**Hand-over after the visit to the racing league**

The league runs seven-inch FPV racing, with pilots flying through gates on the picture from a nose camera. It wants a ready-built four-motor drone for club pilots, 400 a year. Crashes are routine, and pilots are tired of scrapping whole frames.

**It must take the league's stock parts**
- Three-blade propellers, 178 mm across, bore 5 mm.
- Motors with a 34 mm bell and four M3 threads on a 19 mm circle.
- Circuit boards up to 45 mm square, M3 holes 30.5 mm apart.
- Camera 14 mm square, with an M2 thread in each side.
- Six-cell packs (25.2 V full, 2,200 mAh, 340 g): 35 to 37 mm wide, 35 to 42 mm high, 112 mm long.

**Targets**
- Flying mass with pack: 1,300 g at most.
- Full thrust: at least six times the weight.
- Motor to motor across the diagonal: 380 mm at most, for the transport cases.
- At least 10 mm from a propeller's sweep to the next one's, and to body, aerials and wires.
- 300 N up or down on any one motor leaves no lasting bend.
- A bent arm is put right at the field in ten minutes, with hand tools and no soldering.
- Camera tilt can be set from 20 to 50 degrees upward on the built craft.
- Two-minute heats; pack changed in a minute without tools.
- Dew and wet grass, but no flying in rain.
- Video on 5.8 GHz at 200 mW at most; control on 2.4 GHz.
- Lights that a marshal can follow at dusk.
- Parts we make ourselves: 120 euros a craft at most.

**Our side**
We are a small machine shop with one assembler. We have no extraction for fibre dust, and we can't print soft plastics.

# The design

## What a gate does to an arm

At 1,300 g the craft weighs 12.8 N, so six times the weight asks 19 N of each motor. I choose 2807 motors of 1,300 rpm/V and design for 25 N each. Flight is the mild case. The 300 N knock on one motor is twelve times that, and it sizes the frame.

A two-minute heat that uses 80 % of the pack averages 2.2 × 0.8 × 30 = 53 A. That suits a 60 A XT60 plug, with full throttle only in bursts.

## How far apart the motors stand

Discs 10 mm apart would allow a diagonal of about 266 mm, but they would then pass about 6 mm from the camera mount. I take 336 mm: neighbouring motors stand 237.6 apart, and discs of 177.8 leave 60 between them. Going out to 380 would only lengthen the arms.

## Arms that can be changed by halves

| Choice | Taken | Weighed | Why it loses |
|---|---|---|---|
| Arm | two struts, apart at the body and joined under the motor | frame cut from one plate | one bent arm scraps all four |
| | | single arm 16 × 6 | same strength upward, but sideways it has only its own width; the pair's roots are bolted 27 apart |
| Frame material | aluminium 7075-T6 | 6061-T6 | yields at about 275 × 96 / 126 = 210 N on the motor |
| | | carbon laminate, cut outside | about 150 g lighter, but the mass target is met without it and bought-in cutting works against the 120 euros |
| Pack | underneath | on top | nearer the propellers' plane, but it takes the place of cover and aerial, and the craft then needs legs |

Each strut is 8 × 6, so a pair has a section modulus of 2 × 8 × 6² / 6 = 96 mm³. The motor is 126 mm from the plates' edge. Full thrust gives 25 × 126 / 96 = 33 N/mm²; the pair yields at about 500 × 96 / 126 = 380 N. Struts 5 thick would yield at 265 N.

The eight struts are one shape, turned over for the other half of an arm. That means one routing program and one spare part, which serves the price.

## Clamping eight roots

The roots lie between two 3 mm plates, each on one M5 bolt. Strut holes are 5.1 and plate holes 5.3, so all eight bolts go in. Under 300 N each root bears on the plate's edge with about 150 × 145 / 19 = 1,150 N. The plates have a lobe of radius 9 round every bolt to take it.

All bolts go in from below. Four end in standoffs, which carry the top plate. The other four end in nuts pressed into the mid plate, so nobody holds a nut beside the wiring. One strut comes off with one frame bolt and two motor screws, after its neighbours' bolts are slackened. Its wire tape, aerial tie or stuck-on light board is renewed or moved across. The motor hangs on by its other two screws and stays soldered.

## A 34 mm bay for the electronics

Speed controller, flight controller and video transmitter share four M3 × 30 screws. The transmitter's top lies 23.7 above the mid plate, and the buzzer hangs 5.5 below the top plate. Standoffs 34 long leave 4.8 between them for wires. Silicone grommets keep motor vibration from the gyro.

Metal plates shade radio, so the video antenna stands in a fin behind the top plate and the control aerial on a front strut. The fin also carries a keel to which the battery leads are tied, so that unplugging doesn't pull on solder.

## Tilting the camera past a standoff

The camera swings about the front of its lens and is clamped by its two side screws in curved slots. The screws lie 8 behind the lens front, just ahead of the front standoffs. At 20 degrees a 1.5 mm key passes the standoff by 0.4. A pivot 8 × (cos 20° − cos 30°) = 0.6 further back would keep that 0.4 only from 30 degrees up, short of the brief. The pivot also lies 1.5 lower than a range from 30 degrees would need, as the camera's upper edge rises that much toward the top plate between 30 and 20 degrees. The lens opening is 14.7 high: turned 25 degrees from the bezel, the 13 mm lens takes 13 / cos 25° = 14.3 of it. The nose gives 20 to 55.

## Landing on the pack

One strap runs through the bottom plate, round the pack and under the floor of a ribbed guard. It draws the pack into a rubber pad. The strap crosses the 6 mm space between the plates, and a hatch lets a finger thread it. The guard's floor is grooved, so the strap stays 1 mm off the ground.

## What each piece is made from

| Piece | Material | Process, and what it asks |
|---|---|---|
| Struts, three plates | 7075-T6, 6 and 3 thick | routed and anodised; flat, rounded inside corners, no threads |
| Standoffs | 6061-T6 | turned, tapped, hexagon milled |
| Press nuts | stainless 303 | turned and knurled |
| Canopy | TPU | moulded in a two-plate tool; open underside, 3 degrees of draft on its recesses |
| Camera mount, antenna mount, guard | PA12 | printed; 0.4 of play on the standoffs |
| Grip pad | EPDM | cut from 5 mm sheet |
| Flight controller, LED boards | FR4 | etched, populated, varnished; ordered cut to outline, as FR4 gives off fibre dust |

The canopy should be soft to take blows. We can't print soft plastic, so it gets the only mould. Propellers are bought: 800 of each hand a year would not repay two more moulds. Motors, speed controller, transmitter, receiver, camera, aerials, pack, plug, strap and screws are bought too. Apart from the stainless top screws, the screws and the propeller nuts are zinc-plated: black-oxide ones would rust if the craft is put away wet, and wet grass is in the brief.

## Order of assembly

1. Press the nuts into the mid plate and fit the stack screws.
2. Stick the rubber pad under the bottom plate, lay the struts on top, add the mid plate, then bolts and standoffs.
3. Fit the motors, which tie the struts' tips together, then tighten the frame on a flat table.
4. Build the stack upward, soldering as it goes.
5. Slide the camera mount over the front standoffs and add its O-rings.
6. Add LED boards, wire tape and control aerial.
7. Clamp the fin to the top plate, set both on the standoffs, tie the battery leads, then screw on the canopy.
8. Fit propellers, guard, strap and pack.

## Against the league's list

| Target | Verdict |
|---|---|
| League's stock parts | met: motor screws engage 4 mm; guard takes packs to 37 wide and from 35 high |
| 1,300 g | met: 1,150 g |
| Thrust six times weight | to be tested: 100 / 11.3 = 8.9 if the motors give 25 N |
| 380 mm diagonal | met: 336 |
| 10 mm round propellers | missed while the pack's lead can swing loose; otherwise 60 between discs, about 17 to the control aerial |
| 300 N on a motor | to be tested: struts hold 380 N by calculation; plates and bolts need a trial |
| Arm repair in ten minutes | to be tested: three fasteners out for one strut, six if the knock bent both; four slackened or more, no soldering |
| Tilt 20 to 50 degrees | met: 20 to 55 |
| Two-minute heat, one-minute pack change | to be tested |
| Dew and wet grass | to be tested: screws are zinc-plated and our boards are varnished, but sockets stay bare, and the bought boards must be varnished too |
| 5.8 GHz at 200 mW, 2.4 GHz | met by the bought modules; range near a metal frame to be tested |
| Lights at dusk | to be tested: the boards sit sheltered between the struts and face inward, hidden from the side; for a direct view they must move to the outer flanks |
| 120 euros | not costed; served by the single strut shape, aluminium and bought propellers, but the sum has to be worked out before release |

Weak spots, accepted unless a cure is named:
- The aluminium frame is heavier than carbon.
- An arm's first vibration mode is estimated near 95 Hz, which the motors pass at 5,700 rpm. What that does to the gyro and to the struts' life has to be tried in flight.
- At 20 degrees the lens's upper edge stands 2.5 in front of its bezel, open to knocks, and the bezel's lower edge may show in the corners of a wide picture. The bezel's shape has to be reworked against the league's camera at both ends of the tilt.
- Thin wires bend tightly near their pads; they need more slack, or a dab of silicone to hold them.
- The pack's lead hangs in a loose loop beside and below the rear left disc, and must stay tucked in. A blade that cuts it can short the pack and start a fire, so a captive hook-and-loop tie must keep the loop 10 clear of the disc; its place has to be worked out on the league's packs.

Open points, not yet in the model that follows:
- Release waits for the lead's tie and for the sum of the costs.
- The bezel's rework, the light boards' move to the outer flanks and the thin wires' slack or silicone are still to come.

design.py (build123d, millimetres) builds the pieces and their assembly, and ends with product, the parts list, where each made piece names the folder of its shop programs. Its other words: bodies: what moves as one, the first standing still; joins: how the copies of a body hold; joints: a tree, each at 0 in the pose drawn; holds_by: the pair that keeps a setting, or hand, or load; flexible: thin and springy; cables: drawn only; order: each copy with the way it comes from, and how far; show: about six seconds of the product at work; in_place: wound, tied or threaded where it sits; yearly: how many are made in a year; spec: the ratings, loads, sizes and flows of such a product. Part 1 of 2:

FILE: design.py
"""Seven-inch FPV racing quadcopter. The nose points to -y; it stands on the guard under its pack."""
from math import cos, radians, sin, sqrt, tan

from build123d import *


STRUT_T, STRUT_W, PLATE_T = 6, 8, 3
MOTOR_R = 168  # half the wheelbase
BOLT_R, ROOT_HOLE, M5_HOLE, M3_HOLE = 35.5, 5.1, 5.3, 3.4  # eight M5 bolts on an octagon; each strut sits closely on its one bolt, the plates' holes are ISO 273 fine
LOBE_R, NOTCH_R = 9, 15  # the plates' edge round and between the bolts
STRUT_MEET, STRUT_SPREAD, TIP_GAP = 132, 5.2, 0.1  # where two struts meet, their angle to the arm, the gap at tips and roots
MOTOR_PAD, STRUT_END = 20.5, 192
ROOT_R = 24.5  # the roots leave a cavity in the middle
MOTOR_PCD, MOTOR_PCD_SMALL, SHAFT_RELIEF = 19, 16, 8  # standard 19 and 16 motor faces, 4 x M3
STACK, STACK_SMALL = 30.5, 20  # standard square board patterns, M3
SLOT_W, SLOT_L, HATCH_W, VENT_D = 4, 24, 22, 14  # strap slots, the hatch between them through which the strap is threaded, and the plates' middle hole
STANDOFF_D, STANDOFF_L, STANDOFF_THREAD = 8, 34, 12  # M5 in both ends
STANDOFF_FLATS, STANDOFF_FOOT = 7, 5  # a hexagon at the foot takes the spanner
M5, M5_CORE, EDGE_BREAK = 5, 4.2, 0.3
NUT_D, NUT_H, NUT_SHANK, NUT_DEPTH, NUT_HOLE = 10, 2, 7.05, 2.7, 7  # as much thread as an ISO 4032 nut; the knurled shank
FIN_NOTCH_W, FIN_NOTCH_Y = 15, 28
TOP_EDGE = [((15.5, -42), 7), ((24.5, -28), 20), ((19.5, 14), 100), ((22, 36), 8), ((14, 42), 6), ((FIN_NOTCH_W / 2, 38), 4), ((FIN_NOTCH_W / 2, FIN_NOTCH_Y), 2)]  # corners, radii
LENS_NOTCH = ((0, -32.5), 13)

# Canopy: y, half width, height of the shoulders, height on the centre line
HUMP = [(-32.5, 16, 2, 2), (-28, 20.5, 7.5, 8), (-19, 22.5, 13.5, 14.5), (-6, 21.5, 16.5, 18), (8, 20, 17.5, 17.5), (19, 19.7, 16.5, 13.5), (27, 19.7, 12, 7.5), (33, 19, 2.5, 2)]
CANOPY_WALL, RIM_H, RECESS_D, CANOPY_DRAFT = 2, 3.5, 10.4, 3
LIMITER_D, LIMITER_HOLE, LIMITER_H, CANOPY_SQUEEZE = 7, 6.8, 3, 0.2  # the top screws clamp the plate through metal sleeves and only nip the soft canopy
DIMPLE_R, DIMPLE_DEPTH, DIMPLE_PITCH, DIMPLE_ROWS, DIMPLE_FAN = 3, 0.55, 4.4, 13, 14

# Camera mount: height, half width, reach ahead of the standoffs
NOSE = [(0, 11, 8.5), (4, 13, 12), (11, 14, 15.6), (19, 14, 16.6), (27, 13.5, 13), (33.6, 12.5, 6.5)]
SLEEVE_D, PLAY = 12, 0.4  # the play of the printed fits
RING_CORD, RING_ROOM = 2, 1.6  # O-rings under the top plate press the mount down
CAMERA_W, CAMERA_L, LENS_D, LENS_L, CAMERA_SCREW = 14, 18, 13, 6, 8  # 14 mm nano camera with two M2 side threads
CAMERA_TILT, LENS_Y, LENS_Z, BEZEL_D, CHEEK = 45, -45.6, 28, 18, 1.5
TILT_MIN, TILT_MAX = 20, 55  # the camera swings about the front of its lens, with its screws in curved slots

# Antenna mount: its side outline as y and height
FIN = [(28.5, 0), (28.5, 17.5), (52, 29.5), (64, 10), (57, 0)]
FIN_W, FIN_RIDGE, COLLAR_H, WINDOW = 14.4, 5, 6, 14
JAW_W, JAW_T, JAW_Y, FIN_SCREW_Y, NUT_POCKET = 10, 3, 18, 22.5, 3  # two jaws and an M3 screw clamp the fin to the top plate, under the canopy
POCKET_FLATS = 5.6  # snug on the ISO 10511 M3 lock nut, which only the pocket keeps from turning
JAW_GRIP_Y, JAW_ROOT_Y = 25.5, 30  # behind the screw the jaws are relieved, so that they spring and clear the round corners of the plate's notch
FINGER_W, FINGER_L, FINGER_T, BARB, PRELOAD = 6, 14, 1.8, 0.8, 0.3  # the catch that presses on the antenna's chamfer
ANTENNA_D, ANTENNA_L, ANTENNA_CHAMFER, ANTENNA_TILT, ANTENNA_Y, ANTENNA_Z = 12, 18, 1.5, 35, 49, 13

# Propeller, 7 x 4 inch: radius, leading edge, trailing edge, height of each, thickness
BLADE = [(3.5, 5.3, -5.3, 3.6, 1.6, 4.6), (7.5, 5.4, -4.9, 4.2, 1, 4.1), (12, 6.7, -5, 5, 0.7, 3.2), (20, 10, -6, 6, 0.6, 2.4), (30, 11.5, -7.5, 6.2, 0.5, 2.1), (45, 11, -7.5, 6.2, 0.9, 1.8),
         (60, 9, -7, 6, 1.9, 1.5), (75, 6.5, -5.8, 5.7, 3, 1.2), (84, 4.5, -4.9, 5.4, 3.6, 1), (88.8, -0.5, -4.4, 4.6, 3.9, 0.6)]
AEROFOIL = [(0.7, 0.5, 0), (0.3, 0.8, -0.2), (0.07, 0.45, -0.25)]  # share of the chord; back and face as shares of the thickness
HUB_D, HUB_H, TRAILING_EDGE = 13.5, 7, 0.3  # the bore is a push fit on the standard 5 mm motor shaft
BELL_D, MOTOR_BASE, PROP_SEAT, SHAFT_TOP = 34, 4.5, 22, 36.5

# Pack, its guard and pad
PACK_W, PACK_L, PACK_H, STRAP_W, STRAP_T = 35, 112, 42, 20, 1.5
GUARD_L, GUARD_Y, GUARD_H, GUARD_WALL = 58, 9, 44, 2.3
GUARD_GAP, GUARD_FLOOR, STRAP_GROOVE, BUCKLE_W = 40.4, 5, 2.5, 25  # takes 5S and 6S packs to 37 wide and from 35 high
RIBS, RIB_T, RIB_PITCH, RIB_REACH = 7, 2, 5.5, 29
RIB_SEAM, RIB_BREAK = (17, 1), (11, 18)  # y and width of the seam across the ribs, and of the break in the lowest one
PAD_W, PAD_L, PAD_T, PAD_NOTCH = 31, 88, 5, 11  # thick enough to keep the pack off the bolt heads
PAD_SQUEEZE = 0.1  # the strap draws the pack into the pad, 40 Shore A

# Boards and their wire pads
BOARD_T, GROMMET_HOLE, GROMMET_H, FC_W, ESC_W = 1.6, 4, 5.6, 40, 44
SPACER_H, M3_NUT_H, M3_FLATS, SHIELD_H = 3, 2.4, 5.5, 2.5
PAD_PITCH, PAD_ROW, FC_CORNER, HARNESS_Y = 2.6, 18.3, 4, 16.6  # the flight controller's layout
FC_PADS = {"receiver": [(-PAD_ROW, (i - 3.5) * PAD_PITCH) for i in range(4)],  # 5 V, ground, receive, transmit
           "video": [(-PAD_ROW, (3.5 - i) * PAD_PITCH) for i in range(4)],  # 9 V, ground, video, control
           "camera": [((i - 1) * PAD_PITCH, -PAD_ROW) for i in range(3)],  # 5 V, ground, video
           "buzzer": [(PAD_ROW, (i - 3.7) * PAD_PITCH) for i in range(2)],  # 5 V, switched ground
           **{f"led {k}": [(sx * (10.2 - i * PAD_PITCH), sy * PAD_ROW) for i in range(2)] for k, (sx, sy) in enumerate([(-1, -1), (1, -1), (1, 1), (-1, 1)])}}
RECEIVER_Y, BUZZER_Y, BUZZER_D, BUZZER_H = -13, 12, 9, 5.5  # both hang under the top plate, clear of the transmitter's heat
LED_L, LED_W, LED_T, LED_AT, LED_PLUG = 36, 6, 1, 62, -14.5
TAPE_W, TAPE_AT, TIE_AT, WIRE_D = 18, (58, 115), 56, 2.3  # 18 AWG motor wire
LEAD_D, LEAD_BEND, LEAD_PAD_X = 4, 12.5, 6.4  # 12 AWG silicone pack leads, their bend radius of over 3 d, and their pads on the speed controller
PLUG_L, PLUG_GRIP, PIN_PITCH, CAP_L = 13.5, 7.5, 7.2, 8  # standard XT60 plug
KEEL_AT, KEEL_SKEW, KEEL_RISE, KEEL_L, LEAD_TIE_W = (-3, 39, -4), 15, 15, 8, 2.5  # the leads are tied to both flanks of a keel under the fin

# Heights above the floor
Z_PACK = GUARD_FLOOR
Z_PAD = Z_PACK + PACK_H
Z_BOTTOM = Z_PAD + PAD_T - PAD_SQUEEZE
Z_STRUT = Z_BOTTOM + PLATE_T
Z_MID = Z_STRUT + STRUT_T
Z_BAY = Z_MID + PLATE_T
Z_TOP = Z_BAY + STANDOFF_L
Z_CANOPY = Z_TOP + PLATE_T
Z_FIN = Z_TOP - COLLAR_H
Z_ESC = Z_BAY + M3_NUT_H + (GROMMET_H - BOARD_T) / 2  # on an M3 nut and a grommet
Z_FC = Z_ESC + GROMMET_H + SPACER_H
Z_VTX = Z_FC + (GROMMET_H + BOARD_T) / 2 + SPACER_H

BOLT_U, BOLT_V = BOLT_R * cos(radians(22.5)), BOLT_R * sin(radians(22.5))
POSTS = [(x, y) for y in (-BOLT_U, BOLT_U) for x in (-BOLT_V, BOLT_V)]  # bolts that end in standoffs
NUTS = [(y, x) for x, y in POSTS]  # bolts that end in press nuts
STACK_HOLES = [(x * STACK / 2, y * STACK / 2) for y in (-1, 1) for x in (-1, 1)]
UP = (Align.CENTER, Align.CENTER, Align.MIN)
LENS = Plane((0, LENS_Y, LENS_Z), (1, 0, 0), (0, cos(radians(CAMERA_TILT)), -sin(radians(CAMERA_TILT))))  # z runs into the camera
ANTENNA = Plane((0, ANTENNA_Y, ANTENNA_Z), (1, 0, 0), (0, cos(radians(ANTENNA_TILT)), sin(radians(ANTENNA_TILT))))
KEEL = Pos(KEEL_AT) * Rot(0, 0, KEEL_SKEW) * Rot(KEEL_RISE, 0, 0)  # y runs along the leads, midway between them


def polar(r, angle):
    return r * cos(radians(angle)), r * sin(radians(angle))


def inner_edge(u):
    """How far a strut's inner flank lies from the arm's centre line."""
    return TIP_GAP / 2 + max(STRUT_MEET - u, 0) * tan(radians(STRUT_SPREAD))


def rounded(corners):
    """A flat outline from its corners, each with its radius."""
    with BuildSketch() as outline:
        Polygon(*[p for p, _ in corners], align=None)
        for p, radius in corners:
            if radius:
                fillet(outline.vertices().sort_by_distance((*p, 0))[0], radius)
    return outline.sketch


def make_strut():
    """Half an arm, along x from the craft's centre; turned over, it is the other half."""
    butt = lambda r: ((r + TIP_GAP / 2) / sqrt(2), (r - TIP_GAP / 2) / sqrt(2))  # the face where neighbouring roots meet
    corners = [((STRUT_MEET, inner_edge(STRUT_MEET)), 0), ((STRUT_END, TIP_GAP / 2), 0), ((STRUT_END, 4), 2), ((MOTOR_R - 1, MOTOR_PAD), 12),
               ((140, inner_edge(STRUT_MEET) + STRUT_W - 0.7), 40), ((43, inner_edge(43) + STRUT_W), 5), ((36.5, 22.5), 6), (butt(37.5), 1.5),
               (butt(ROOT_R), 1.5), ((27.5, inner_edge(27.5) - 3), 3), ((38, inner_edge(38)), 10)]
    with BuildPart() as strut:
        with BuildSketch():
            add(rounded(corners))
            with Locations((BOLT_U, BOLT_V)):
                Circle(ROOT_HOLE / 2, mode=Mode.SUBTRACT)
            with Locations((MOTOR_R, 0)):
                Circle(SHAFT_RELIEF / 2, mode=Mode.SUBTRACT)
                with PolarLocations((MOTOR_PCD + MOTOR_PCD_SMALL) / 4, 2, 45, 180):
                    SlotCenterToCenter((MOTOR_PCD - MOTOR_PCD_SMALL) / 2, M3_HOLE, mode=Mode.SUBTRACT)
        extrude(amount=STRUT_T)
    return strut.part


def lobed_outline():
    """The outline of the bottom and mid plates: a lobe round each bolt."""
    with BuildSketch() as outline:
        Circle(BOLT_R)
        with PolarLocations(BOLT_R, 8, 22.5):
            Circle(LOBE_R)
        offset(amount=NOTCH_R)
        offset(amount=-NOTCH_R)
    return outline.sketch


def make_bottom_plate():
    with BuildPart() as plate:
        with BuildSketch():
            add(lobed_outline())
            with Locations(*POSTS, *NUTS):
                Circle(M5_HOLE / 2, mode=Mode.SUBTRACT)
            with GridLocations(PACK_W + SLOT_W, 0, 2, 1):
                SlotOverall(SLOT_L, SLOT_W, rotation=90, mode=Mode.SUBTRACT)
            RectangleRounded(HATCH_W, SLOT_L, 3, mode=Mode.SUBTRACT)
            with Locations(*STACK_HOLES):  # lets the key reach the stack screws
                Circle(M3_HOLE / 2, mode=Mode.SUBTRACT)
        extrude(amount=PLATE_T)
    return plate.part


def make_mid_plate():
    with BuildPart() as plate:
        with BuildSketch():
            add(lobed_outline())
            Circle(VENT_D / 2, mode=Mode.SUBTRACT)
            with Locations(*POSTS):
                Circle(M5_HOLE / 2, mode=Mode.SUBTRACT)
            with Locations(*NUTS):
                Circle(NUT_HOLE / 2, mode=Mode.SUBTRACT)
            with Locations(*STACK_HOLES):
                Circle(M3_HOLE / 2, mode=Mode.SUBTRACT)
            with GridLocations(STACK_SMALL, STACK_SMALL, 2, 2):
                Circle(M3_HOLE / 2, mode=Mode.SUBTRACT)
        extrude(amount=PLATE_T)
    return plate.part


def top_outline():
    """The outline of the top plate and the canopy, notched for the lens and the fin."""
    return rounded([LENS_NOTCH, *TOP_EDGE, *[((-x, y), radius) for (x, y), radius in TOP_EDGE[::-1]]])


def make_top_plate():
    with BuildPart() as plate:
        with BuildSketch():
            add(top_outline())
            with Locations(*POSTS):
                Circle(M5_HOLE / 2, mode=Mode.SUBTRACT)
            with Locations((0, FIN_SCREW_Y)):
                Circle(M3_HOLE / 2, mode=Mode.SUBTRACT)
            Circle(VENT_D / 2, mode=Mode.SUBTRACT)
            with PolarLocations((STACK + STACK_SMALL) / 4 * sqrt(2), 4, 45):  # takes the 20, 25.5 and 30.5 board patterns
                SlotCenterToCenter((STACK - STACK_SMALL) / sqrt(2), M3_HOLE, mode=Mode.SUBTRACT)
        extrude(amount=PLATE_T)
    return plate.part


def make_standoff():
    with BuildPart() as post:
        Cylinder(STANDOFF_D / 2, STANDOFF_L, align=UP)
        chamfer(post.edges().filter_by(GeomType.CIRCLE), EDGE_BREAK)
        with BuildSketch():
            Circle(STANDOFF_D)
            RegularPolygon(STANDOFF_FLATS / 2, 6, major_radius=False, mode=Mode.SUBTRACT)
        extrude(amount=STANDOFF_FOOT, mode=Mode.SUBTRACT)
        Cylinder(M5_CORE / 2, STANDOFF_L, align=UP, mode=Mode.SUBTRACT)
        with Locations((0, 0, 0), (0, 0, STANDOFF_L - STANDOFF_THREAD)):
            Cylinder(M5 / 2, STANDOFF_THREAD, align=UP, mode=Mode.SUBTRACT)
    return post.part


def make_press_nut():
    """The flange stands on z = 0; the knurled shank goes down into the mid plate."""
    with BuildPart() as nut:
        Cylinder(NUT_D / 2, NUT_H, align=UP)
        with Locations((0, 0, -NUT_DEPTH)):
            Cylinder(NUT_SHANK / 2, NUT_DEPTH, align=UP)
        rims = nut.edges().filter_by(GeomType.CIRCLE).sort_by(Axis.Z)
        chamfer([rims[0], rims[-1]], EDGE_BREAK)
        Hole(M5 / 2)
    return nut.part


def hump(rows):
    """A smooth body along y on a flat foot, whose crown sinks into a valley toward the fin."""
    with BuildPart() as body:
        for y, w, shoulder, crown in rows:
            side = [(w, 0), (0.95 * w, 0.45 * shoulder), (0.78 * w, 0.81 * shoulder), (0.45 * w, shoulder)]
            with BuildSketch(Plane.XZ.offset(-y)):
                with BuildLine():
                    add(Edge.make_spline([Vector(p) for p in (*side, (0, crown), *[(-x, z) for x, z in side[::-1]])], parameters=list(range(9))))
                    Line((-w, 0), (w, 0))
                make_face()
        loft()
    return body.part


def canopy_outside():
    shell = hump(HUMP)
    skin = shell.faces().sort_by(SortBy.AREA)[-1]
    dimples = []
    for column in range(-5, 6):
        for row in range(DIMPLE_ROWS):
            y = HUMP[0][0] + DIMPLE_R + (row + column % 2 / 2) * DIMPLE_PITCH
            out = Vector(sin(radians(column * DIMPLE_FAN)), 0, cos(radians(column * DIMPLE_FAN)))
            spot, normal = skin.find_intersection_points(Axis((0, y, 1), out))[0]
            if min((spot - Vector(*p, spot.Z)).length for p in POSTS) > RECESS_D / 2 + DIMPLE_R and spot.Z > RIM_H + 2:
                dimples.append(spot + normal * (DIMPLE_R - DIMPLE_DEPTH))
    with BuildPart() as canopy:
        extrude(top_outline(), RIM_H)
        fillet(canopy.faces().sort_by(Axis.Z)[-1].outer_wire().edges(), 1.5)
        add(shell)
        with Locations(*dimples):
            Sphere(DIMPLE_R, rotation=(90, 0, 0), mode=Mode.SUBTRACT)
        with BuildSketch(), Locations((0, FIN_NOTCH_Y + 4)):
            RectangleRounded(FIN_NOTCH_W + 0.2, 8.2, 2)
        extrude(amount=20, taper=-CANOPY_DRAFT, mode=Mode.SUBTRACT)
        with BuildSketch(Plane.XY.offset(LIMITER_H + CANOPY_SQUEEZE)), Locations(*POSTS):
            Circle(RECESS_D / 2)
        extrude(amount=20, taper=-CANOPY_DRAFT, mode=Mode.SUBTRACT)
        with Locations(*POSTS):
            Cylinder(LIMITER_HOLE / 2, RIM_H, align=UP, mode=Mode.SUBTRACT)
    return canopy.part


def canopy_room():
    """The hollow underneath, which also takes the fin's upper jaw"""
    with BuildPart() as room:
        with Locations((0, 0, -0.5)):
            add(hump([(y + (3 if y < -25 else -2 if y > 25 else 0), w - CANOPY_WALL - 0.5, a - CANOPY_WALL, b - CANOPY_WALL) for y, w, a, b in HUMP[1:-1]]))
        with BuildSketch(Plane.XY.offset(JAW_T + PLAY)), Locations((0, FIN_NOTCH_Y)):
            Rectangle(JAW_W + 2 * PLAY, 2 * (FIN_NOTCH_Y - FIN_SCREW_Y))
        extrude(amount=-RIM_H - PLAY, taper=-CANOPY_DRAFT)
        with Locations((0, HUMP[0][0] + 14)):  # cores the brow
            Cone(14, 9.5, RIM_H + 1, align=UP)
    return room.part


def make_canopy():
    return canopy_outside() - canopy_room()


def make_camera_mount():
    """A nose on two sleeves that slide over the front standoffs. A key reaches the camera's screws ahead of the standoffs at every tilt."""
    swing = CenterArc((LENS_Y, LENS_Z), CAMERA_SCREW, -TILT_MAX, TILT_MAX - TILT_MIN)
    low, high = (tan(radians(tilt - CAMERA_TILT)) for tilt in (TILT_MIN, TILT_MAX))
    with BuildPart() as mount:
        for z, w, reach in NOSE:
            with BuildSketch(Plane.XY.offset(z)) as section:
                with Locations((0, -BOLT_U + 3)):
                    Rectangle(2 * w, reach + 3, align=(Align.CENTER, Align.MAX))
                fillet(section.vertices().group_by(Axis.Y)[0], min(7, reach - 1))
        loft()
        with BuildSketch(Plane(LENS.origin, LENS.z_dir, LENS.x_dir.cross(LENS.z_dir))):
            with BuildLine():
                Polyline((0, BEZEL_D / 2), (0, 0), (12, 0), (12, 11.5), (7, 11.5))
                RadiusArc((7, 11.5), (0, BEZEL_D / 2), 12)
            make_face()
        revolve(axis=Axis(LENS.origin, LENS.z_dir))
        split(bisect_by=LENS)
        with BuildSketch(Plane.XY.offset(STANDOFF_L - PLAY)):  # the bezel rises into the top plate's notch
            offset(top_outline(), PLAY)
        extrude(amount=10, mode=Mode.SUBTRACT)
        with Locations(*POSTS[:2]):
            Cylinder(SLEEVE_D / 2, STANDOFF_L, align=UP)
            Cylinder((STANDOFF_D + PLAY) / 2, STANDOFF_L, align=UP, mode=Mode.SUBTRACT)
        with Locations(*[(*p, STANDOFF_L) for p in POSTS[:2]]):
            Cylinder(SLEEVE_D / 2 + PLAY, 2 * RING_ROOM, mode=Mode.SUBTRACT)
        for depth in (0, LENS_L + 1):  # the bore flares behind the bezel
            with BuildSketch(LENS.offset(depth)), Locations((0, depth * (high + low) / 2)):
                SlotCenterToCenter(LENS_D / cos(radians(CAMERA_TILT - TILT_MIN)) - LENS_D + depth * (high - low), LENS_D + PLAY, rotation=90)  # a tilted lens needs a higher opening
        loft(mode=Mode.SUBTRACT)
        with BuildSketch(Plane.YZ), Locations((LENS_Y, LENS_Z)):  # the camera slides in from behind
            with PolarLocations(LENS_L - PLAY, 3, -TILT_MAX, TILT_MAX - TILT_MIN, endpoint=True):
                Rectangle(30, CAMERA_W + PLAY, align=(Align.MIN, Align.CENTER))
        extrude(amount=(CAMERA_W + 2 * PLAY) / 2, both=True, mode=Mode.SUBTRACT)
        for side in (-1, 1):
            with BuildSketch(Plane.YZ.offset(side * CAMERA_W / 2)):  # the land that the screw draws the camera onto, with a lead-in
                SlotArc(swing, 3.6)
            extrude(amount=side * 1.5 * PLAY, taper=-45)
            with BuildSketch(Plane.YZ.offset(side * (CAMERA_W / 2 + CHEEK))):
                SlotArc(swing, 4 + PLAY / 2)
            extrude(amount=side * 15, mode=Mode.SUBTRACT)
        with BuildSketch(Plane.YZ):
            SlotArc(swing, 2 + PLAY)
        extrude(amount=CAMERA_W, both=True, mode=Mode.SUBTRACT)
    return mount.part

def make_antenna_mount():
    """A fin whose jaws clamp the top plate, with two collars round the rear standoffs beneath it."""
    side_on = Plane(ANTENNA.origin, ANTENNA.z_dir, (1, 0, 0))
    floor, shoulder = -(ANTENNA_D + PLAY) / 2, ANTENNA_L / 2 - ANTENNA_CHAMFER
    crest, root, end = -ANTENNA_D / 2 + BARB, shoulder - FINGER_L, shoulder + 3.5
    with BuildPart() as mount:
        with BuildSketch(Plane.YZ) as side:
            Polygon(*FIN, align=None)
            fillet(side.vertices().filter_by(lambda v: v.X > ANTENNA_Y and v.Y > 0), 4)
        extrude(amount=FIN_W / 2, both=True)
        ridge = (Vector(0, *FIN[2]) - Vector(0, *FIN[1])).normalized()
        across = Vector(1, 0, 0).cross(ridge)
        for hand in (-1, 1):
            split(bisect_by=Plane((hand * FIN_RIDGE / 2, *FIN[1]), z_dir=Vector(hand * 2, 0, 0) + across), keep=Keep.BOTTOM)
        fillet(mount.edges().filter_by(lambda e: e.center().Z > FIN[1][1] and abs((e % 0).dot(ridge)) > 0.99), 2)
        with BuildSketch():
            with Locations((0, BOLT_U)):
                SlotCenterToCenter(2 * BOLT_V, SLEEVE_D)
            with Locations(*POSTS[2:]):
                Circle((STANDOFF_D + PLAY) / 2, mode=Mode.SUBTRACT)
        extrude(amount=COLLAR_H)
        with Locations((0, JAW_Y)):
            Box(FIN_W, BOLT_U - JAW_Y, COLLAR_H, align=(Align.CENTER, Align.MIN, Align.MIN))
        with Locations((0, JAW_Y, COLLAR_H + PLATE_T)):
            Box(JAW_W, BOLT_U - JAW_Y, JAW_T, align=(Align.CENTER, Align.MIN, Align.MIN))
        chamfer(mount.edges().filter_by(Axis.X).group_by(Axis.Y)[0].sort_by(Axis.Z)[1:3], 0.6)  # leads the plate in
        with Locations((0, JAW_GRIP_Y, COLLAR_H)):
            Box(FIN_W, JAW_ROOT_Y - JAW_GRIP_Y, PLATE_T + PLAY, align=(Align.CENTER, Align.MIN, Align.MIN), mode=Mode.SUBTRACT)
        with Locations((0, FIN_SCREW_Y)):
            Cylinder(M3_HOLE / 2, 20, align=UP, mode=Mode.SUBTRACT)
        with BuildSketch(), Locations((0, FIN_SCREW_Y)):
            RegularPolygon(POCKET_FLATS / 2, 6, major_radius=False)
        extrude(amount=NUT_POCKET, mode=Mode.SUBTRACT)
        with Locations(KEEL * Pos(0, 0, -LEAD_D / 2)):  # the keel and its eye for the lead tie
            Box(PIN_PITCH - LEAD_D, KEEL_L, 2 * LEAD_D, align=UP)
            with Locations((0, 0, LEAD_D)):
                Box(PIN_PITCH, LEAD_TIE_W + PLAY, 1 + PLAY, align=UP, mode=Mode.SUBTRACT)
        with Locations(ANTENNA.offset(-ANTENNA_L / 2)):  # socket and coax passage
            Cylinder((ANTENNA_D + PLAY) / 2, 30, align=UP, mode=Mode.SUBTRACT)
            Cylinder(2, 50, mode=Mode.SUBTRACT)
        with BuildSketch(side_on):
            RectangleRounded(WINDOW, ANTENNA_D - 0.5, 4)
        extrude(amount=FIN_W, both=True, mode=Mode.SUBTRACT)
        with BuildSketch(side_on), Locations((root, floor - FINGER_T - 1.5 * BARB)):  # room for the finger to bend
            Rectangle(30, FINGER_T + 5, align=Align.MIN)
        extrude(amount=FINGER_W / 2 + 0.6, both=True, mode=Mode.SUBTRACT)
        with BuildSketch(side_on):
            Polygon((root, floor - FINGER_T), (end, floor - FINGER_T), (end, floor), (end - 2, crest), (shoulder + BARB - PRELOAD, crest), (shoulder - PLAY / 2 - PRELOAD, floor), (root, floor), align=None)
        extrude(amount=FINGER_W / 2, both=True)
    return mount.part


def make_pack_guard():
    """A ribbed tray under the pack. The strap runs under its floor, so one buckle draws guard, pack and pad tight."""
    width, lowest = GUARD_GAP + 2 * GUARD_WALL, GUARD_H - RIB_T / 2 - (RIBS - 1) * RIB_PITCH
    with BuildPart() as guard:
        with BuildSketch(Plane.XZ.offset(-GUARD_Y)) as section:
            Rectangle(width, GUARD_H, align=(Align.CENTER, Align.MIN))
            fillet(section.vertices().group_by(Axis.Y)[0], 5)
            for i in range(RIBS):
                with Locations((0, lowest + i * RIB_PITCH)):
                    SlotOverall(2 * (RIB_REACH - (i - RIBS // 2) ** 2 / 4), RIB_T)
            with Locations((0, GUARD_FLOOR)):
                RectangleRounded(GUARD_GAP, 2 * GUARD_H, 2, align=(Align.CENTER, Align.MIN), mode=Mode.SUBTRACT)
        extrude(amount=GUARD_L / 2, both=True)
        for (y, gap), top in ((RIB_SEAM, GUARD_H - RIB_T), (RIB_BREAK, lowest + RIB_T)):
            with Locations((0, y)), GridLocations(2 * RIB_REACH, 0, 2, 1):
                Box(2 * RIB_REACH - width - 3, gap, top, align=UP, mode=Mode.SUBTRACT)
        with BuildSketch(Plane.XZ):  # the strap's way inside the right wall and under the floor
            Rectangle(GUARD_GAP, GUARD_H, align=(Align.CENTER, Align.MIN))
            with Locations((0, STRAP_GROOVE)):
                RectangleRounded(PACK_W, GUARD_FLOOR, 2, align=(Align.CENTER, Align.MIN), mode=Mode.SUBTRACT)
        extrude(amount=SLOT_L / 2, both=True, mode=Mode.SUBTRACT)
        with Locations((PACK_W / 2, 0)):  # a window at the buckle, bridged by the two top ribs
            Box(RIB_REACH, BUCKLE_W + 2, GUARD_H - RIB_PITCH - RIB_T - 1, align=(Align.MIN, Align.CENTER, Align.MIN), mode=Mode.SUBTRACT)
    return guard.part


def make_grip_pad():
    with BuildPart() as pad:
        with BuildSketch():
            RectangleRounded(PAD_W, PAD_L, 3)
            RectangleRounded(HATCH_W, SLOT_L, 3, mode=Mode.SUBTRACT)
            with Locations(*POSTS):  # clear of the bolt heads
                Circle(PAD_NOTCH / 2, mode=Mode.SUBTRACT)
            with Locations(*STACK_HOLES):  # clear of the key's way to the stack screws
                Circle(PAD_NOTCH / 4, mode=Mode.SUBTRACT)
        extrude(amount=PAD_T)
    return pad.part


def make_flight_controller():
    with BuildPart() as board:
        with BuildSketch():
            RectangleRounded(FC_W, FC_W, FC_CORNER)
            with Locations(*STACK_HOLES):
                Circle(GROMMET_HOLE / 2, mode=Mode.SUBTRACT)
        extrude(amount=BOARD_T)
    return board.part


def make_led_board():
    with BuildPart() as board:
        with BuildSketch():
            RectangleRounded(LED_L, LED_W, 1)
        extrude(amount=LED_T)
    return board.part


# Bought parts, by their outside sizes

def turned(*profile):
    """A round part from its (radius, z) outline."""
    with BuildPart() as part:
        with BuildSketch(Plane.XZ):
            Polygon(*profile, align=None)
        revolve()
    return part.part


def tube(outer, inner, z0, z1):
    return turned((inner / 2, z0), (outer / 2, z0), (outer / 2, z1), (inner / 2, z1))


def hexagon(part, flats, z0, z1, mode=Mode.ADD):
    """The part with a hexagon added, or sunk into it."""
    with BuildPart() as result:
        add(part)
        with BuildSketch(Plane.XY.offset(z0)):
            RegularPolygon(flats / 2, 6, major_radius=False)
        extrude(amount=z1 - z0, mode=mode)
    return result.part


def make_button_screw(d, length):
    head, high, key = {3: (5.7, 1.65, 2), 5: (9.5, 2.75, 3)}[d]
    screw = turned((0, -length), (d / 2, -length), (d / 2, 0), (head / 2, 0), (head / 2, 0.15 * high), (0.4 * head, 0.65 * high), (0.22 * head, high), (0, high))
    return hexagon(screw, key, 0.4 * high, high, Mode.SUBTRACT)


def cross_recessed(screw, top, span):
    with BuildPart() as result:
        add(screw)
        with Locations((0, 0, top)), Locations(Rot(90, 0, 0), Rot(90, 90, 0)):
            Cylinder(span / 2, span / 5, mode=Mode.SUBTRACT)
    return result.part


def make_top_screw():
    return cross_recessed(turned((0, -16), (2.5, -16), (2.5, 0), (4.75, 0), (4.75, 0.7), (4.4, 1), (0, 1)), 1.4, 5)


def make_camera_screw():
    return hexagon(turned((0, -4), (1, -4), (1, 0), (1.9, 0), (1.9, 2), (0, 2)), 1.5, 0.9, 2, Mode.SUBTRACT)


def make_stack_nut(height):
    return hexagon(tube(5, 0, 0, height), M3_FLATS, 0, M3_NUT_H) - tube(3, 0, 0, height)


def make_prop_nut():
    return hexagon(turned((0, 0), (5.9, 0), (5.9, 0.8), (3.8, 1.8), (3.8, 6), (3.2, 6.8), (0, 6.8)), 8, 1, 4.7) - tube(M5, 0, 0, 7)


def make_grommet():
    flange = (GROMMET_H - BOARD_T) / 2
    return turned((1.5, -flange), (3, -flange), (3, 0), (2, 0), (2, BOARD_T), (3, BOARD_T), (3, BOARD_T + flange), (1.5, BOARD_T + flange))


def make_motor_base():
    with BuildPart() as base:
        add(turned((2.55, 0), (13, 0), (15, 2), (15, MOTOR_BASE), (5.5, MOTOR_BASE), (5.5, 17), (2.55, 17)))
        with PolarLocations(MOTOR_PCD / 2, 4, 45):
            Hole(1.5)
    return base.part


def make_motor_stator():
    with BuildPart() as stator:
        add(tube(14, 11, 7, 15))
        with Locations((0, 0, 11)), PolarLocations(10.2, 12):
            Box(7, 3.2, 11)
        fillet(stator.edges().group_by(Axis.Z)[-1].filter_by(lambda e: e.length > 5), 1.3)
    return stator.part


def make_motor_cap():
    """Three twin spokes carry the serrated propeller seat."""
    r = BELL_D / 2
    with BuildPart() as cap:
        with BuildSketch(Plane.XZ):
            Polygon((5, 18.5), (r - 1.5, 17.2), (r - 1.5, 19.2), (5, 21), align=None)
        revolve()
        with BuildSketch():
            with PolarLocations(0, 3), PolarLocations(r / 2, 2, -10, 20, endpoint=True):
                Rectangle(r, 1.8)
        extrude(amount=PROP_SEAT, mode=Mode.INTERSECT)
        add(turned((r - 2, 17), (r - 0.8, 17), (r - 0.8, 18.6), (r - 1.4, 19.3), (r - 2, 19.3)))
        add(tube(12.5, M5, 17.2, PROP_SEAT))
        with Locations((0, 0, PROP_SEAT)), PolarLocations(4.8, 12):
            Box(4, 0.6, 0.6, mode=Mode.SUBTRACT)
    return cap.part


def make_motor_ring():
    r = BELL_D / 2
    return turned((14.3, 5.5), (r, 5.5), (r, 18.3), (r - 0.8, 18.3), (r - 0.8, 17), (14.3, 17))


def make_motor_shaft():
    return turned((0, -1.2), (3.5, -1.2), (3.5, -0.1), (2.5, -0.1), (2.5, SHAFT_TOP - 0.5), (2, SHAFT_TOP), (1, SHAFT_TOP), (1, SHAFT_TOP - 3), (0, SHAFT_TOP - 3))


def make_propeller(hand=1):
    """hand 1 turns anticlockwise seen from above, -1 clockwise. The blades swell into the hub."""
    with BuildPart() as blade:
        for r, lead, trail, z_lead, z_trail, t in BLADE:
            nose, tail, land = Vector(hand * lead, z_lead), Vector(hand * trail, z_trail), Vector(0, TRAILING_EDGE)
            back, face = ([nose + (tail - nose) * row[0] + (0, t * row[side]) for row in AEROFOIL] for side in (1, 2))
            with BuildSketch(Plane.YZ.offset(r)):
                with BuildLine():
                    add(Edge.make_spline([tail + land, *back, nose, *face[::-1], tail], parameters=list(range(9))))
                    Line(tail, tail + land)
                make_face()
        loft()
    with BuildPart() as propeller:
        Cylinder(HUB_D / 2, HUB_H, align=UP)
        with PolarLocations(0, 3):
            add(blade.part)
        Hole(M5 / 2)
    return propeller.part


def make_esc():
    """MOSFETs below, capacitors and the signal socket above, motor pads along both sides."""
    with BuildPart() as esc:
        with BuildSketch():
            RectangleRounded(ESC_W, ESC_W, 5)
            with Locations(*STACK_HOLES):
                Circle(GROMMET_HOLE / 2, mode=Mode.SUBTRACT)
        extrude(amount=BOARD_T)
        with Locations((0, 0, -0.5)), GridLocations(6, 4, 4, 6):
            Box(5, 3.3, 1)
        with Locations((0, 0, BOARD_T)):
            with GridLocations(ESC_W - 4, 4, 2, 6):
                Box(3.5, 2.8, 1, align=UP)
            with GridLocations(24, 2.5, 2, 8):
                Box(3.2, 1.6, 1.6, align=UP)
            with Locations((-LEAD_PAD_X, 19), (LEAD_PAD_X, 19)):
                Box(7, 5, 1, align=UP)
            with Locations((0, 10)):
                Box(10, 4, 2.9, align=UP)
    return esc.part


def make_transmitter():
    with BuildPart() as vtx:
        with BuildSketch():
            RectangleRounded(37, 37, 3)
            with Locations(*STACK_HOLES):
                Circle(1.6, mode=Mode.SUBTRACT)
        extrude(amount=BOARD_T)
        with Locations((0, 0, BOARD_T)):
            Box(22, 22, SHIELD_H, align=UP)
    return vtx.part


def block(w, l, h, radius):
    with BuildPart() as part:
        Box(w, l, h, align=UP)
        fillet(part.edges().filter_by(Axis.Z), radius)
    return part.part


def make_capacitor():
    with BuildPart() as can:
        add(tube(12.5, 0, 0, 20))
        with Locations((0, 0, -1)), GridLocations(5, 0, 2, 1):
            Cylinder(0.4, 2)
    return can.part


def make_camera():
    with BuildPart() as camera:
        add(turned((0, 1.2), (4.5, 1.2), (5.3, 0.3), (LENS_D / 2, 0.3), (LENS_D / 2, LENS_L), (0, LENS_L)))
        with Locations((0, 0, 4.4)):
            Sphere(4)
        with Locations((0, 0, LENS_L)):
            Box(CAMERA_W, CAMERA_W, CAMERA_L - LENS_L, align=UP)
        with Locations((0, 0, CAMERA_SCREW)), GridLocations(CAMERA_W, 0, 2, 1):
            Cylinder(1, 7, rotation=(0, 90, 0), mode=Mode.SUBTRACT)
    return camera.part


def make_antenna():
    r, h = ANTENNA_D / 2, ANTENNA_L / 2
    return turned((0, -h - 12), (1.5, -h - 12), (1.5, -h), (r, -h), (r, h - ANTENNA_CHAMFER), (r - ANTENNA_CHAMFER, h), (0, h))


def make_pack_end():
    with BuildPart() as end:
        with BuildSketch(Plane.XZ.offset(PACK_L / 2 - 1)), Locations((0, PACK_H / 2 - 1)):
            RectangleRounded(25, 32, 9)
        extrude(amount=0.7)
    return end.part


def make_pack():
    """The shrink sleeve leaves a window on the end padding."""
    with BuildPart() as pack:
        Box(PACK_W, PACK_L, PACK_H, align=UP)
        fillet(pack.edges(), 1.5)
        extrude(make_pack_end().faces().sort_by(Axis.Y)[-1], 1, (0, -1, 0), mode=Mode.SUBTRACT)
    return pack.part


def band(w, h, t, width):
    """A closed band along y round a section w wide and h high."""
    with BuildPart() as loop:
        with BuildSketch(Plane.XZ), Locations((0, h / 2)):
            RectangleRounded(w + 2 * t, h + 2 * t, t)
            Rectangle(w, h, mode=Mode.SUBTRACT)
        extrude(amount=width / 2, both=True)
    return loop.part


def make_strap():
    """Round the bottom plate, the pack and the guard's floor, with its buckle and lap on the left."""
    with BuildPart() as strap:
        with Locations((0, 0, STRAP_GROOVE)):
            add(band(PACK_W, Z_STRUT - STRAP_GROOVE, STRAP_T, STRAP_W))
        with Locations((PACK_W / 2 + STRAP_T, 0, Z_PACK + PACK_H / 2)):
            Box(STRAP_T, STRAP_W, PACK_H / 2, align=(Align.MIN, Align.CENTER, Align.MAX))
            Box(3 * STRAP_T, BUCKLE_W, 8, align=(Align.MIN, Align.CENTER, Align.MIN))
    return strap.part


def make_cable_tie(w=STRUT_W + 3.4, h=STRUT_T + WIRE_D + 0.4, width=4.5):
    return band(w, h, 1, width) + Pos(-1, 0, -width - 1) * block(width + 2, width + 2.5, width + 0.5, 1)


def make_aerial_hub():
    """The dipole's middle, with the stem that lies under the cable tie."""
    return block(6, 5, 6, 1) + Pos(-6.5, -1, 1.5) * block(9, 3, 3, 0.5) - tube(1.3, 0, 0, 6)


def make_plug():
    """Standard XT60 faces: 16 x 8 outside, 7.5 engaged."""
    return block(16, 8, PLUG_L, 1) - Pos(0, 0, PLUG_L - PLUG_GRIP) * block(14, 6, PLUG_GRIP, 1)


def make_pack_plug():
    return block(14.04, 6.04, PLUG_GRIP, 1) + Pos(0, 0, PLUG_GRIP) * block(16, 8, CAP_L, 1)


# Places
DECK = Pos(0, 0, Z_MID)
ARMS = [DECK * Rot(0, 0, angle) for angle in (225, 315, 45, 135)]  # front right, front left, rear left, rear right
HANDS = [-1, 1, -1, 1]  # each propeller's hand; it is also the side of the arm whose strut carries the LED board
BLADE_ANGLES = [90, 98, 104, 5]
MOTORS = [arm * Pos(MOTOR_R, 0) for arm in ARMS]
ROTORS = [Pos(motor.position) * Rot(0, 0, angle) for motor, angle in zip(MOTORS, BLADE_ANGLES)]
FLIP = Rot(180, 0, 0)
PLUG = Pos(-7, 57, Z_MID + 22.5) * Rot(0, 0, -5) * Rot(-130, 0, 0) * Rot(0, 0, -12) * Pos(0, 0, -2)
BALANCE = Pos(0, 50, Z_PAD)  # standard 7-way XH plug, laid on the pack
CAPACITOR = Pos(0, 26, Z_BAY + 6.4) * Rot(-90, 0, 0)
RECEIVER, BUZZER = Pos(0, RECEIVER_Y, Z_TOP) * FLIP, Pos(0, BUZZER_Y, Z_TOP) * FLIP


def on_strut(k, side, u, across=STRUT_W / 2):
    """A place on top of a strut of arm k, with x along the strut."""
    return ARMS[k] * Pos(u, side * inner_edge(u)) * Rot(0, 0, -side * STRUT_SPREAD) * Pos(0, side * across)


LEDS = [on_strut(k, hand, LED_AT, 0) * Pos(0, 0, -STRUT_T / 2) * Rot(hand * 90, 0, 0) for k, hand in enumerate(HANDS)]
TAPES = [on_strut(k, -hand, u) * Pos(0, 0, -STRUT_T) * Rot(0, 0, 90) for k, hand in enumerate(HANDS) for u in TAPE_AT]
AERIAL = on_strut(1, -1, TIE_AT + 5.5, -2.7) * Pos(0, 0, -4)

if __name__ == "__main__":
    strut, standoff, press_nut, led_board = make_strut(), make_standoff(), make_press_nut(), make_led_board()
    cw, ccw = make_propeller(-1), make_propeller(1)
    base, stator, cap, ring, shaft = make_motor_base(), make_motor_stator(), make_motor_cap(), make_motor_ring(), make_motor_shaft()
    nut_bolt, post_bolt, motor_screw, stack_screw = make_button_screw(5, 14), make_button_screw(5, 20), make_button_screw(3, 10), make_button_screw(3, 30)
    top_screw, camera_screw, nut, lock_nut, prop_nut = make_top_screw(), make_camera_screw(), make_stack_nut(M3_NUT_H), make_stack_nut(4), make_prop_nut()
    grommet, spacer, tape = make_grommet(), tube(5.5, 3.2, 0, SPACER_H), band(STRUT_W, STRUT_T + WIRE_D, 0.2, TAPE_W)
    limiter = tube(LIMITER_D, 5.2, 0, LIMITER_H)
    bay, fin = Pos(0, 0, Z_BAY), Pos(0, 0, Z_FIN)
    assembly = Compound(children=[
        Pos(0, 0, Z_BOTTOM) * make_bottom_plate(),  # Bottom plate-1
        *[arm * side * strut for arm in ARMS for side in (Pos(0, 0, -STRUT_T), FLIP)],  # Strut
        DECK * make_mid_plate(),  # Mid plate-1
        *[Pos(*p, Z_BAY) * press_nut for p in NUTS],  # Press nut
        *[Pos(*p, Z_BAY) * standoff for p in POSTS],  # Standoff
        *[Pos(*p, Z_BOTTOM) * FLIP * nut_bolt for p in NUTS],  # Side bolt, thread lock
        *[Pos(*p, Z_BOTTOM) * FLIP * post_bolt for p in POSTS],  # Standoff bolt, thread lock
        Pos(0, 0, Z_TOP) * make_top_plate(),  # Top plate-1
        Pos(0, 0, Z_CANOPY) * make_canopy(),  # Canopy-1
        *[Pos(*p, Z_CANOPY) * limiter for p in POSTS],  # Canopy sleeve
        *[Pos(*p, Z_CANOPY + LIMITER_H) * top_screw for p in POSTS],  # Top screw
        bay * make_camera_mount(),  # Camera mount-1
        *[Pos(*p, Z_TOP - RING_ROOM / 2) * Torus((STANDOFF_D + RING_CORD) / 2, RING_CORD / 2) for p in POSTS[:2]],  # O-ring
        bay * LENS.location * make_camera(),  # Camera-1
        *[bay * LENS.location * Pos(0, 0, CAMERA_SCREW) * Rot(0, a, 0) * Pos(0, 0, CAMERA_W / 2 + CHEEK) * camera_screw for a in (-90, 90)],  # Camera screw
        fin * make_antenna_mount(),  # Antenna mount-1
        Pos(0, FIN_SCREW_Y, Z_CANOPY + JAW_T) * make_button_screw(3, 14),  # Fin screw-1
        fin * Pos(0, FIN_SCREW_Y, NUT_POCKET) * FLIP * lock_nut,  # Fin nut-1
        fin * ANTENNA.location * make_antenna(),  # Video antenna-1
        *[motor * base for motor in MOTORS],  # Motor base
        *[motor * stator for motor in MOTORS],  # Motor stator
        *[rotor * ring for rotor in ROTORS],  # Motor ring
        *[rotor * Rot(0, 0, 80) * cap for rotor in ROTORS],  # Motor cap
        *[rotor * shaft for rotor in ROTORS],  # Motor shaft
        *[motor * Pos(*polar(MOTOR_PCD / 2, a), -STRUT_T) * FLIP * motor_screw for motor in MOTORS for a in range(45, 360, 90)],  # Motor screw, thread lock
        *[rotor * Pos(0, 0, PROP_SEAT) * cw for rotor in ROTORS[::2]],  # Propeller CW
        *[rotor * Pos(0, 0, PROP_SEAT) * ccw for rotor in ROTORS[1::2]],  # Propeller CCW

        *[rotor * Pos(0, 0, PROP_SEAT + HUB_H) * prop_nut for rotor in ROTORS],  # Propeller lock nut
        *[Pos(*p, Z_MID) * FLIP * stack_screw for p in STACK_HOLES],  # Stack screw
        *[Pos(*p, Z_BAY) * nut for p in STACK_HOLES],  # Stack nut
        *[Pos(*p, z) * grommet for z in (Z_ESC, Z_FC) for p in STACK_HOLES],  # Grommet
        *[Pos(*p, z + (GROMMET_H + BOARD_T) / 2) * spacer for z in (Z_ESC, Z_FC) for p in STACK_HOLES],  # Stack spacer
        *[Pos(*p, Z_VTX + BOARD_T) * lock_nut for p in STACK_HOLES],  # Stack lock nut
        Pos(0, 0, Z_ESC) * make_esc(),  # Speed controller-1
        Pos(0, 0, Z_FC) * make_flight_controller(),  # Flight controller-1
        Pos(0, 0, Z_VTX) * make_transmitter(),  # Video transmitter-1
        RECEIVER * block(18, 11, 3, 1),  # Receiver-1
        BUZZER * (tube(BUZZER_D, 0, 0, BUZZER_H) - tube(2, 0, BUZZER_H - 1, BUZZER_H)),  # Buzzer-1
        CAPACITOR * make_capacitor(),  # Capacitor-1
        *[place * led_board for place in LEDS],  # LED board
        *[place * tape for place in TAPES],  # Wire tape
        on_strut(1, -1, TIE_AT) * Pos(0, 1.5, -STRUT_T - 0.2) * Rot(0, 0, 90) * make_cable_tie(),  # Cable tie-1
        AERIAL * make_aerial_hub(),  # Aerial hub-1
        AERIAL * tube(1.3, 0, -22, 26),  # Aerial-1
        PLUG * block(16.5, 8.5, CAP_L, 3),  # Plug cap-1
        PLUG * Pos(0, 0, CAP_L) * make_plug(),  # Plug-1
        PLUG * Pos(0, 0, CAP_L + PLUG_L - PLUG_GRIP) * make_pack_plug(),  # Pack plug-1
        fin * KEEL * Pos(0, 0, -LEAD_D / 2) * make_cable_tie(PIN_PITCH + LEAD_D, LEAD_D, LEAD_TIE_W),  # Lead tie-1
        Pos(0, 0, Z_BOTTOM - PAD_T) * make_grip_pad(),  # Grip pad-1
        Pos(0, 0, Z_PACK) * make_pack(),  # Pack-1
        Pos(0, 0, Z_PACK) * make_pack_end(),  # Pack end-1
        BALANCE * block(19.8, 7.5, 5.7, 0.5),  # Balance plug-1
        make_strap(),  # Strap-1
        make_pack_guard(),  # Pack guard-1
    ])


def at(place, *point):
    return (place * Pos(*point)).position


def wire(d, colour, *points, end="frame"):
    """A wire or coax that runs smoothly through the points."""
    p = [Vector(q) for q in points]
    return {"d": d, "finish": f"{colour} plastic",
            "through": [[end if i == len(p) - 1 else "frame", list(q), list((p[min(i + 1, len(p) - 1)] - p[max(i - 1, 0)]).normalized())] for i, q in enumerate(p)]}


def lead(colour, *corners):
    """A pack lead: straight runs, and an arc of the bend radius at each corner."""
    run = FilletPolyline(*corners, radius=LEAD_BEND)
    return {"d": LEAD_D, "finish": f"{colour} plastic", "through": [["frame", list(run @ (k / 16)), list(run % (k / 16))] for k in range(17)]}


def twisted(d, side, *points):
    """The points of one wire of a twisted pair that runs through the given ones."""
    run = Spline(*points)
    frames = [Plane(run @ (k / 20), z_dir=run % (k / 20), x_dir=(run % (k / 20)).cross(Vector(ABOVE))) for k in range(2, 19)]
    return [frame.from_local_coords(polar(side * d / 2, 90 * k)) for k, frame in enumerate(frames)]


def wiring():
    pad = lambda name, i: (*FC_PADS[name][i], Z_FC + BOARD_T)
    for k, hand in enumerate(HANDS):
        sx, sy = (v / abs(v) for v in tuple(MOTORS[k].position)[:2])
        for j in range(3):  # the three phases
            v = hand * (j - 1) * WIRE_D
            yield wire(WIRE_D, "black", at(ARMS[k], MOTOR_R - 15, v, 3), at(ARMS[k], 140, v - 2.5 * hand, 1.1),
                       *[at(on_strut(k, -hand, u), 0, v, WIRE_D / 2) for u in (125, 105, 68, 48)], at(ARMS[k], 41, v - 6 * hand, 4.6),
                       (sx * (23.5 + 1.8 * j), sy * 20, Z_BAY + 3 + j), (sx * (24 + j), sy * (13 - 4 * j), Z_ESC + 3), (sx * 20.5, sy * (10 - 4 * j), Z_ESC + BOARD_T + 1))
        z = Z_FC + BOARD_T
        run = [at(LEDS[k], LED_PLUG - 2, 0, LED_T + 1.5), at(ARMS[k], 42, hand * 2, 1), at(ARMS[k], 38, -hand, 8), (sx * 18, sy * 24, z - 1), (sx * 10, sy * 22, z + 3)]
        for i, colour in enumerate(("white", "black")):  # 28 AWG, as the JST SH plug takes; white brings 5 V to pin 1, black ground to pin 2
            yield wire(0.8, colour, at(LEDS[k], LED_PLUG - 1, 0.5 - i, LED_T + 1.5), *twisted(0.8, 2 * i - 1, *run), Vector(pad(f"led {k}", i)) + (0, sy, 2), pad(f"led {k}", i))
    for i, colour in enumerate(("red", "black", "yellow", "#1a9a80")):
        x, y, z = pad("receiver", i)
        yield wire(1, colour, (x, y, z), (x - 2, y, z + 3), (x - 1, y / 2, Z_VTX + 5), (-13, y / 2 - 5, Z_TOP - 5), at(RECEIVER, -9, 3 - 2 * i, 1.5))
        x, y, z = pad("video", i)
        yield wire(1, colour, (x, y, z), (x, y - 1, z + 2.5), (x + 3, y - 2, Z_VTX))
    for i, colour in enumerate(("red", "black")):
        x, y, z = pad("buzzer", i)
        yield wire(1, colour, (x, y, z), (x + 2, y, z + 3), (x + 1, y + 3, Z_VTX + 5), (12, 5 + 2 * i, Z_TOP - 4), at(BUZZER, BUZZER_D / 2 - 0.2, 1 - 2 * i, 1.5))
    for i, colour in enumerate(("red", "black", "yellow")):
        x, y, z = pad("camera", i)
        yield wire(1, colour, (x, y, z), (x, y - 2.5, z + 2.5), (x, y - 6, z - 3), (x, y - 10, z - 4), at(Pos(0, 0, Z_BAY) * LENS.location, 2 * i - 2, 3, CAMERA_L), end="camera")
    for side, colour in ((-1, "red"), (1, "black")):  # slack silicone wires, so that the capacitor doesn't bridge the grommets
        yield wire(1.6, colour, at(CAPACITOR, 2.5 * side, 0, -2), (6 * side, 24.5, Z_BAY + 3), (11 * side, 25, Z_BAY + 5), (11 * side, 22.5, Z_ESC + 5), (9 * side, 20, Z_ESC + BOARD_T + 1))
    for i, colour in enumerate(("red", "black", *["white"] * 6)):  # harness: pack, ground, a spare, four throttles, current
        x = 3.5 - i
        yield wire(0.8, colour, (x, HARNESS_Y + 2, Z_FC + 3), (x, 22.5, Z_FC + 1), (x, 19, Z_FC - 2.5), (x, 12, Z_ESC + 3))
    for side, colour in ((-1, "#d8341c"), (1, "black")):  # pack leads on both sides of the plug; the tie on the fin's keel takes the pull
        keel, pin, end = Pos(0, 0, Z_FIN) * KEEL, side * PIN_PITCH / 2, 2 * CAP_L + PLUG_L
        yield lead(colour, (side * LEAD_PAD_X, 19.5, Z_ESC + BOARD_T + LEAD_D / 2), at(keel, pin, -4, 0), at(keel, pin, 3, 0), at(PLUG, pin, 0, -7), at(PLUG, pin, 0, 0))
        yield lead(colour, at(PLUG, pin, 0, end), at(PLUG, pin, 0, end + 12 - 2 * side), (35 - 3 * side, 90 - side, Z_PAD + 3 + 3 * side),
                   *[(12 - 2.5 * side, PACK_L / 2 + out, Z_PAD - 10) for out in (7, 0)])
    for i in range(7):  # the balance lead, through which the charger watches each cell
        x = 2.5 * (i - 3)
        yield wire(1.2, "black" if i else "red", (x, PACK_L / 2, Z_PAD - 3), (x, PACK_L / 2 + 4, Z_PAD), at(BALANCE, x, 3.75, 3))
    yield wire(1.4, "black", (0, 16, Z_VTX + BOARD_T), (0, 22, Z_VTX + 2), (0, 27, Z_VTX + 4), at(Pos(0, 0, Z_FIN) * ANTENNA.location, 0, 0, -ANTENNA_L / 2 - 12))
    yield wire(1.2, "black", at(RECEIVER, 9, 0, 1.5), (16, -10, Z_TOP - 5), (22, -15, Z_VTX + 2), (24, -28, Z_BAY + 11), at(AERIAL, -16, 0, 7), at(AERIAL, -11, -1, 3))
    yield wire(1, "black", at(RECEIVER, -6, -5.5, 1.5), (-9, 5, Z_TOP - 4), (-11, 20, Z_VTX + 6), (-19, 25, Z_VTX + 4), (-22, 36, Z_BAY + 21), (-21, 37, Z_BAY + 10), (-31, 40, Z_BAY + 9))  # the receiver's second aerial


def copies(name, *numbers):
    return [f"{name}-{n}" for n in numbers or (1, 2, 3, 4)]


def put(names, way, travel):
    return {"put": names, "from": list(way), "travel": travel}


ABOVE, BELOW = (0, 0, 1), (0, 0, -1)
LED_STRUTS = [2 * k + (1 if hand > 0 else 2) for k, hand in enumerate(HANDS)]
WIRE_STRUTS = [2 * k + (2 if hand > 0 else 1) for k, hand in enumerate(HANDS)]
PROPELLERS = ["Propeller CW-1", "Propeller CCW-1", "Propeller CW-2", "Propeller CCW-2"]
SPINS = ["front right", "front left", "rear left", "rear right"]
FRAME = {"material": "aluminium 7075-T6", "finish": "#232426 anodised aluminium"}
TEAL = {"material": "PA12", "finish": "#22dcd2 plastic"}
MOTOR = "brushless outrunner motor 2807, 1300 rpm/V, 25.2 V 1350 W"
PACK = "LiPo pack 6S 22.2 V 2200 mAh 120C with XT60 and balance leads"  # no protection board: it is charged off the craft, and the flight controller reads its voltage
product = {
    "name": "FPV racing quadcopter drone, 7 inch",
    "yearly": 400,
    "pieces": {
        "Strut": {"folder": "strut", **FRAME},
        "Bottom plate": {"folder": "bottom_plate", **FRAME},
        "Mid plate": {"folder": "mid_plate", **FRAME},
        "Top plate": {"folder": "top_plate", **FRAME},
        "Standoff": {"folder": "standoff", "material": "aluminium 6061-T6", "finish": "#b09c7c anodised aluminium",
                     "threads": [{"male": False, "d": 5, "pitch": 0.8, "from": [0, 0, z], "to": [0, 0, z + STANDOFF_THREAD]} for z in (0, STANDOFF_L - STANDOFF_THREAD)]},
        "Press nut": {"folder": "press_nut", "material": "stainless steel 303", "finish": "stainless steel"},
        "Canopy": {"folder": "canopy", "material": "TPU", "finish": "#7cbfc0 plastic"},  # 95 Shore A; translucent
        "Camera mount": {"folder": "camera_mount", **TEAL},
        "Antenna mount": {"folder": "antenna_mount", **TEAL},
        "Pack guard": {"folder": "pack_guard", "material": "PA12", "finish": "#dcd8cc plastic"},
        "Grip pad": {"folder": "grip_pad", "material": "rubber EPDM", "finish": "black rubber"},
        "Flight controller": {"folder": "flight_controller", "material": "FR4", "finish": "#1c1c1c plastic"},
        "LED board": {"folder": "led_board", "material": "FR4"},
        "Side bolt, thread lock": {"bought": "ISO7380 M5x14", "finish": "zinc steel"},
        "Standoff bolt, thread lock": {"bought": "ISO7380 M5x20", "finish": "zinc steel"},
        "Motor screw, thread lock": {"bought": "ISO7380 M3x10", "finish": "zinc steel"},
        "Stack screw": {"bought": "ISO7380 M3x30", "finish": "zinc steel"},
        "Stack nut": {"bought": "ISO4032 M3"},
        "Stack lock nut": {"bought": "ISO10511 M3", "finish": "#c0281e paint"},
        "Fin screw": {"bought": "ISO7380 M3x14", "finish": "zinc steel"},
        "Fin nut": {"bought": "ISO10511 M3"},
        "Camera screw": {"bought": "ISO4762 M2x4", "finish": "zinc steel"},  # with a nylon locking patch
        "O-ring": {"bought": "ORING 8x2"},
        "Top screw": {"bought": "wafer-head cross-recess screw M5x16 with nylon patch", "material": "stainless steel 304", "finish": "stainless steel",
                      "threads": [{"male": True, "d": 5, "pitch": 0.8, "from": [0, 0, 0], "to": [0, 0, -16]}]},
        "Canopy sleeve": {"bought": "spacer sleeve 5.2 x 7 x 3", "material": "stainless steel 304", "finish": "stainless steel"},
        **{f"Propeller {hand}": {"bought": f"balanced three-blade propeller 7 x 4 inch {hand}, bore 5", "material": "PC", "finish": "#45474a plastic", "grams": 8} for hand in ("CW", "CCW")},
        "Propeller lock nut": {"bought": "flanged nylon-insert nut DIN 6926 M5", "material": "steel", "finish": "zinc steel",
                               "threads": [{"male": False, "d": 5, "pitch": 0.8, "from": [0, 0, 0], "to": [0, 0, 6.8]}]},
        "Grommet": {"bought": "silicone stack grommet M3", "material": "silicone", "finish": "#2878b8 plastic"},
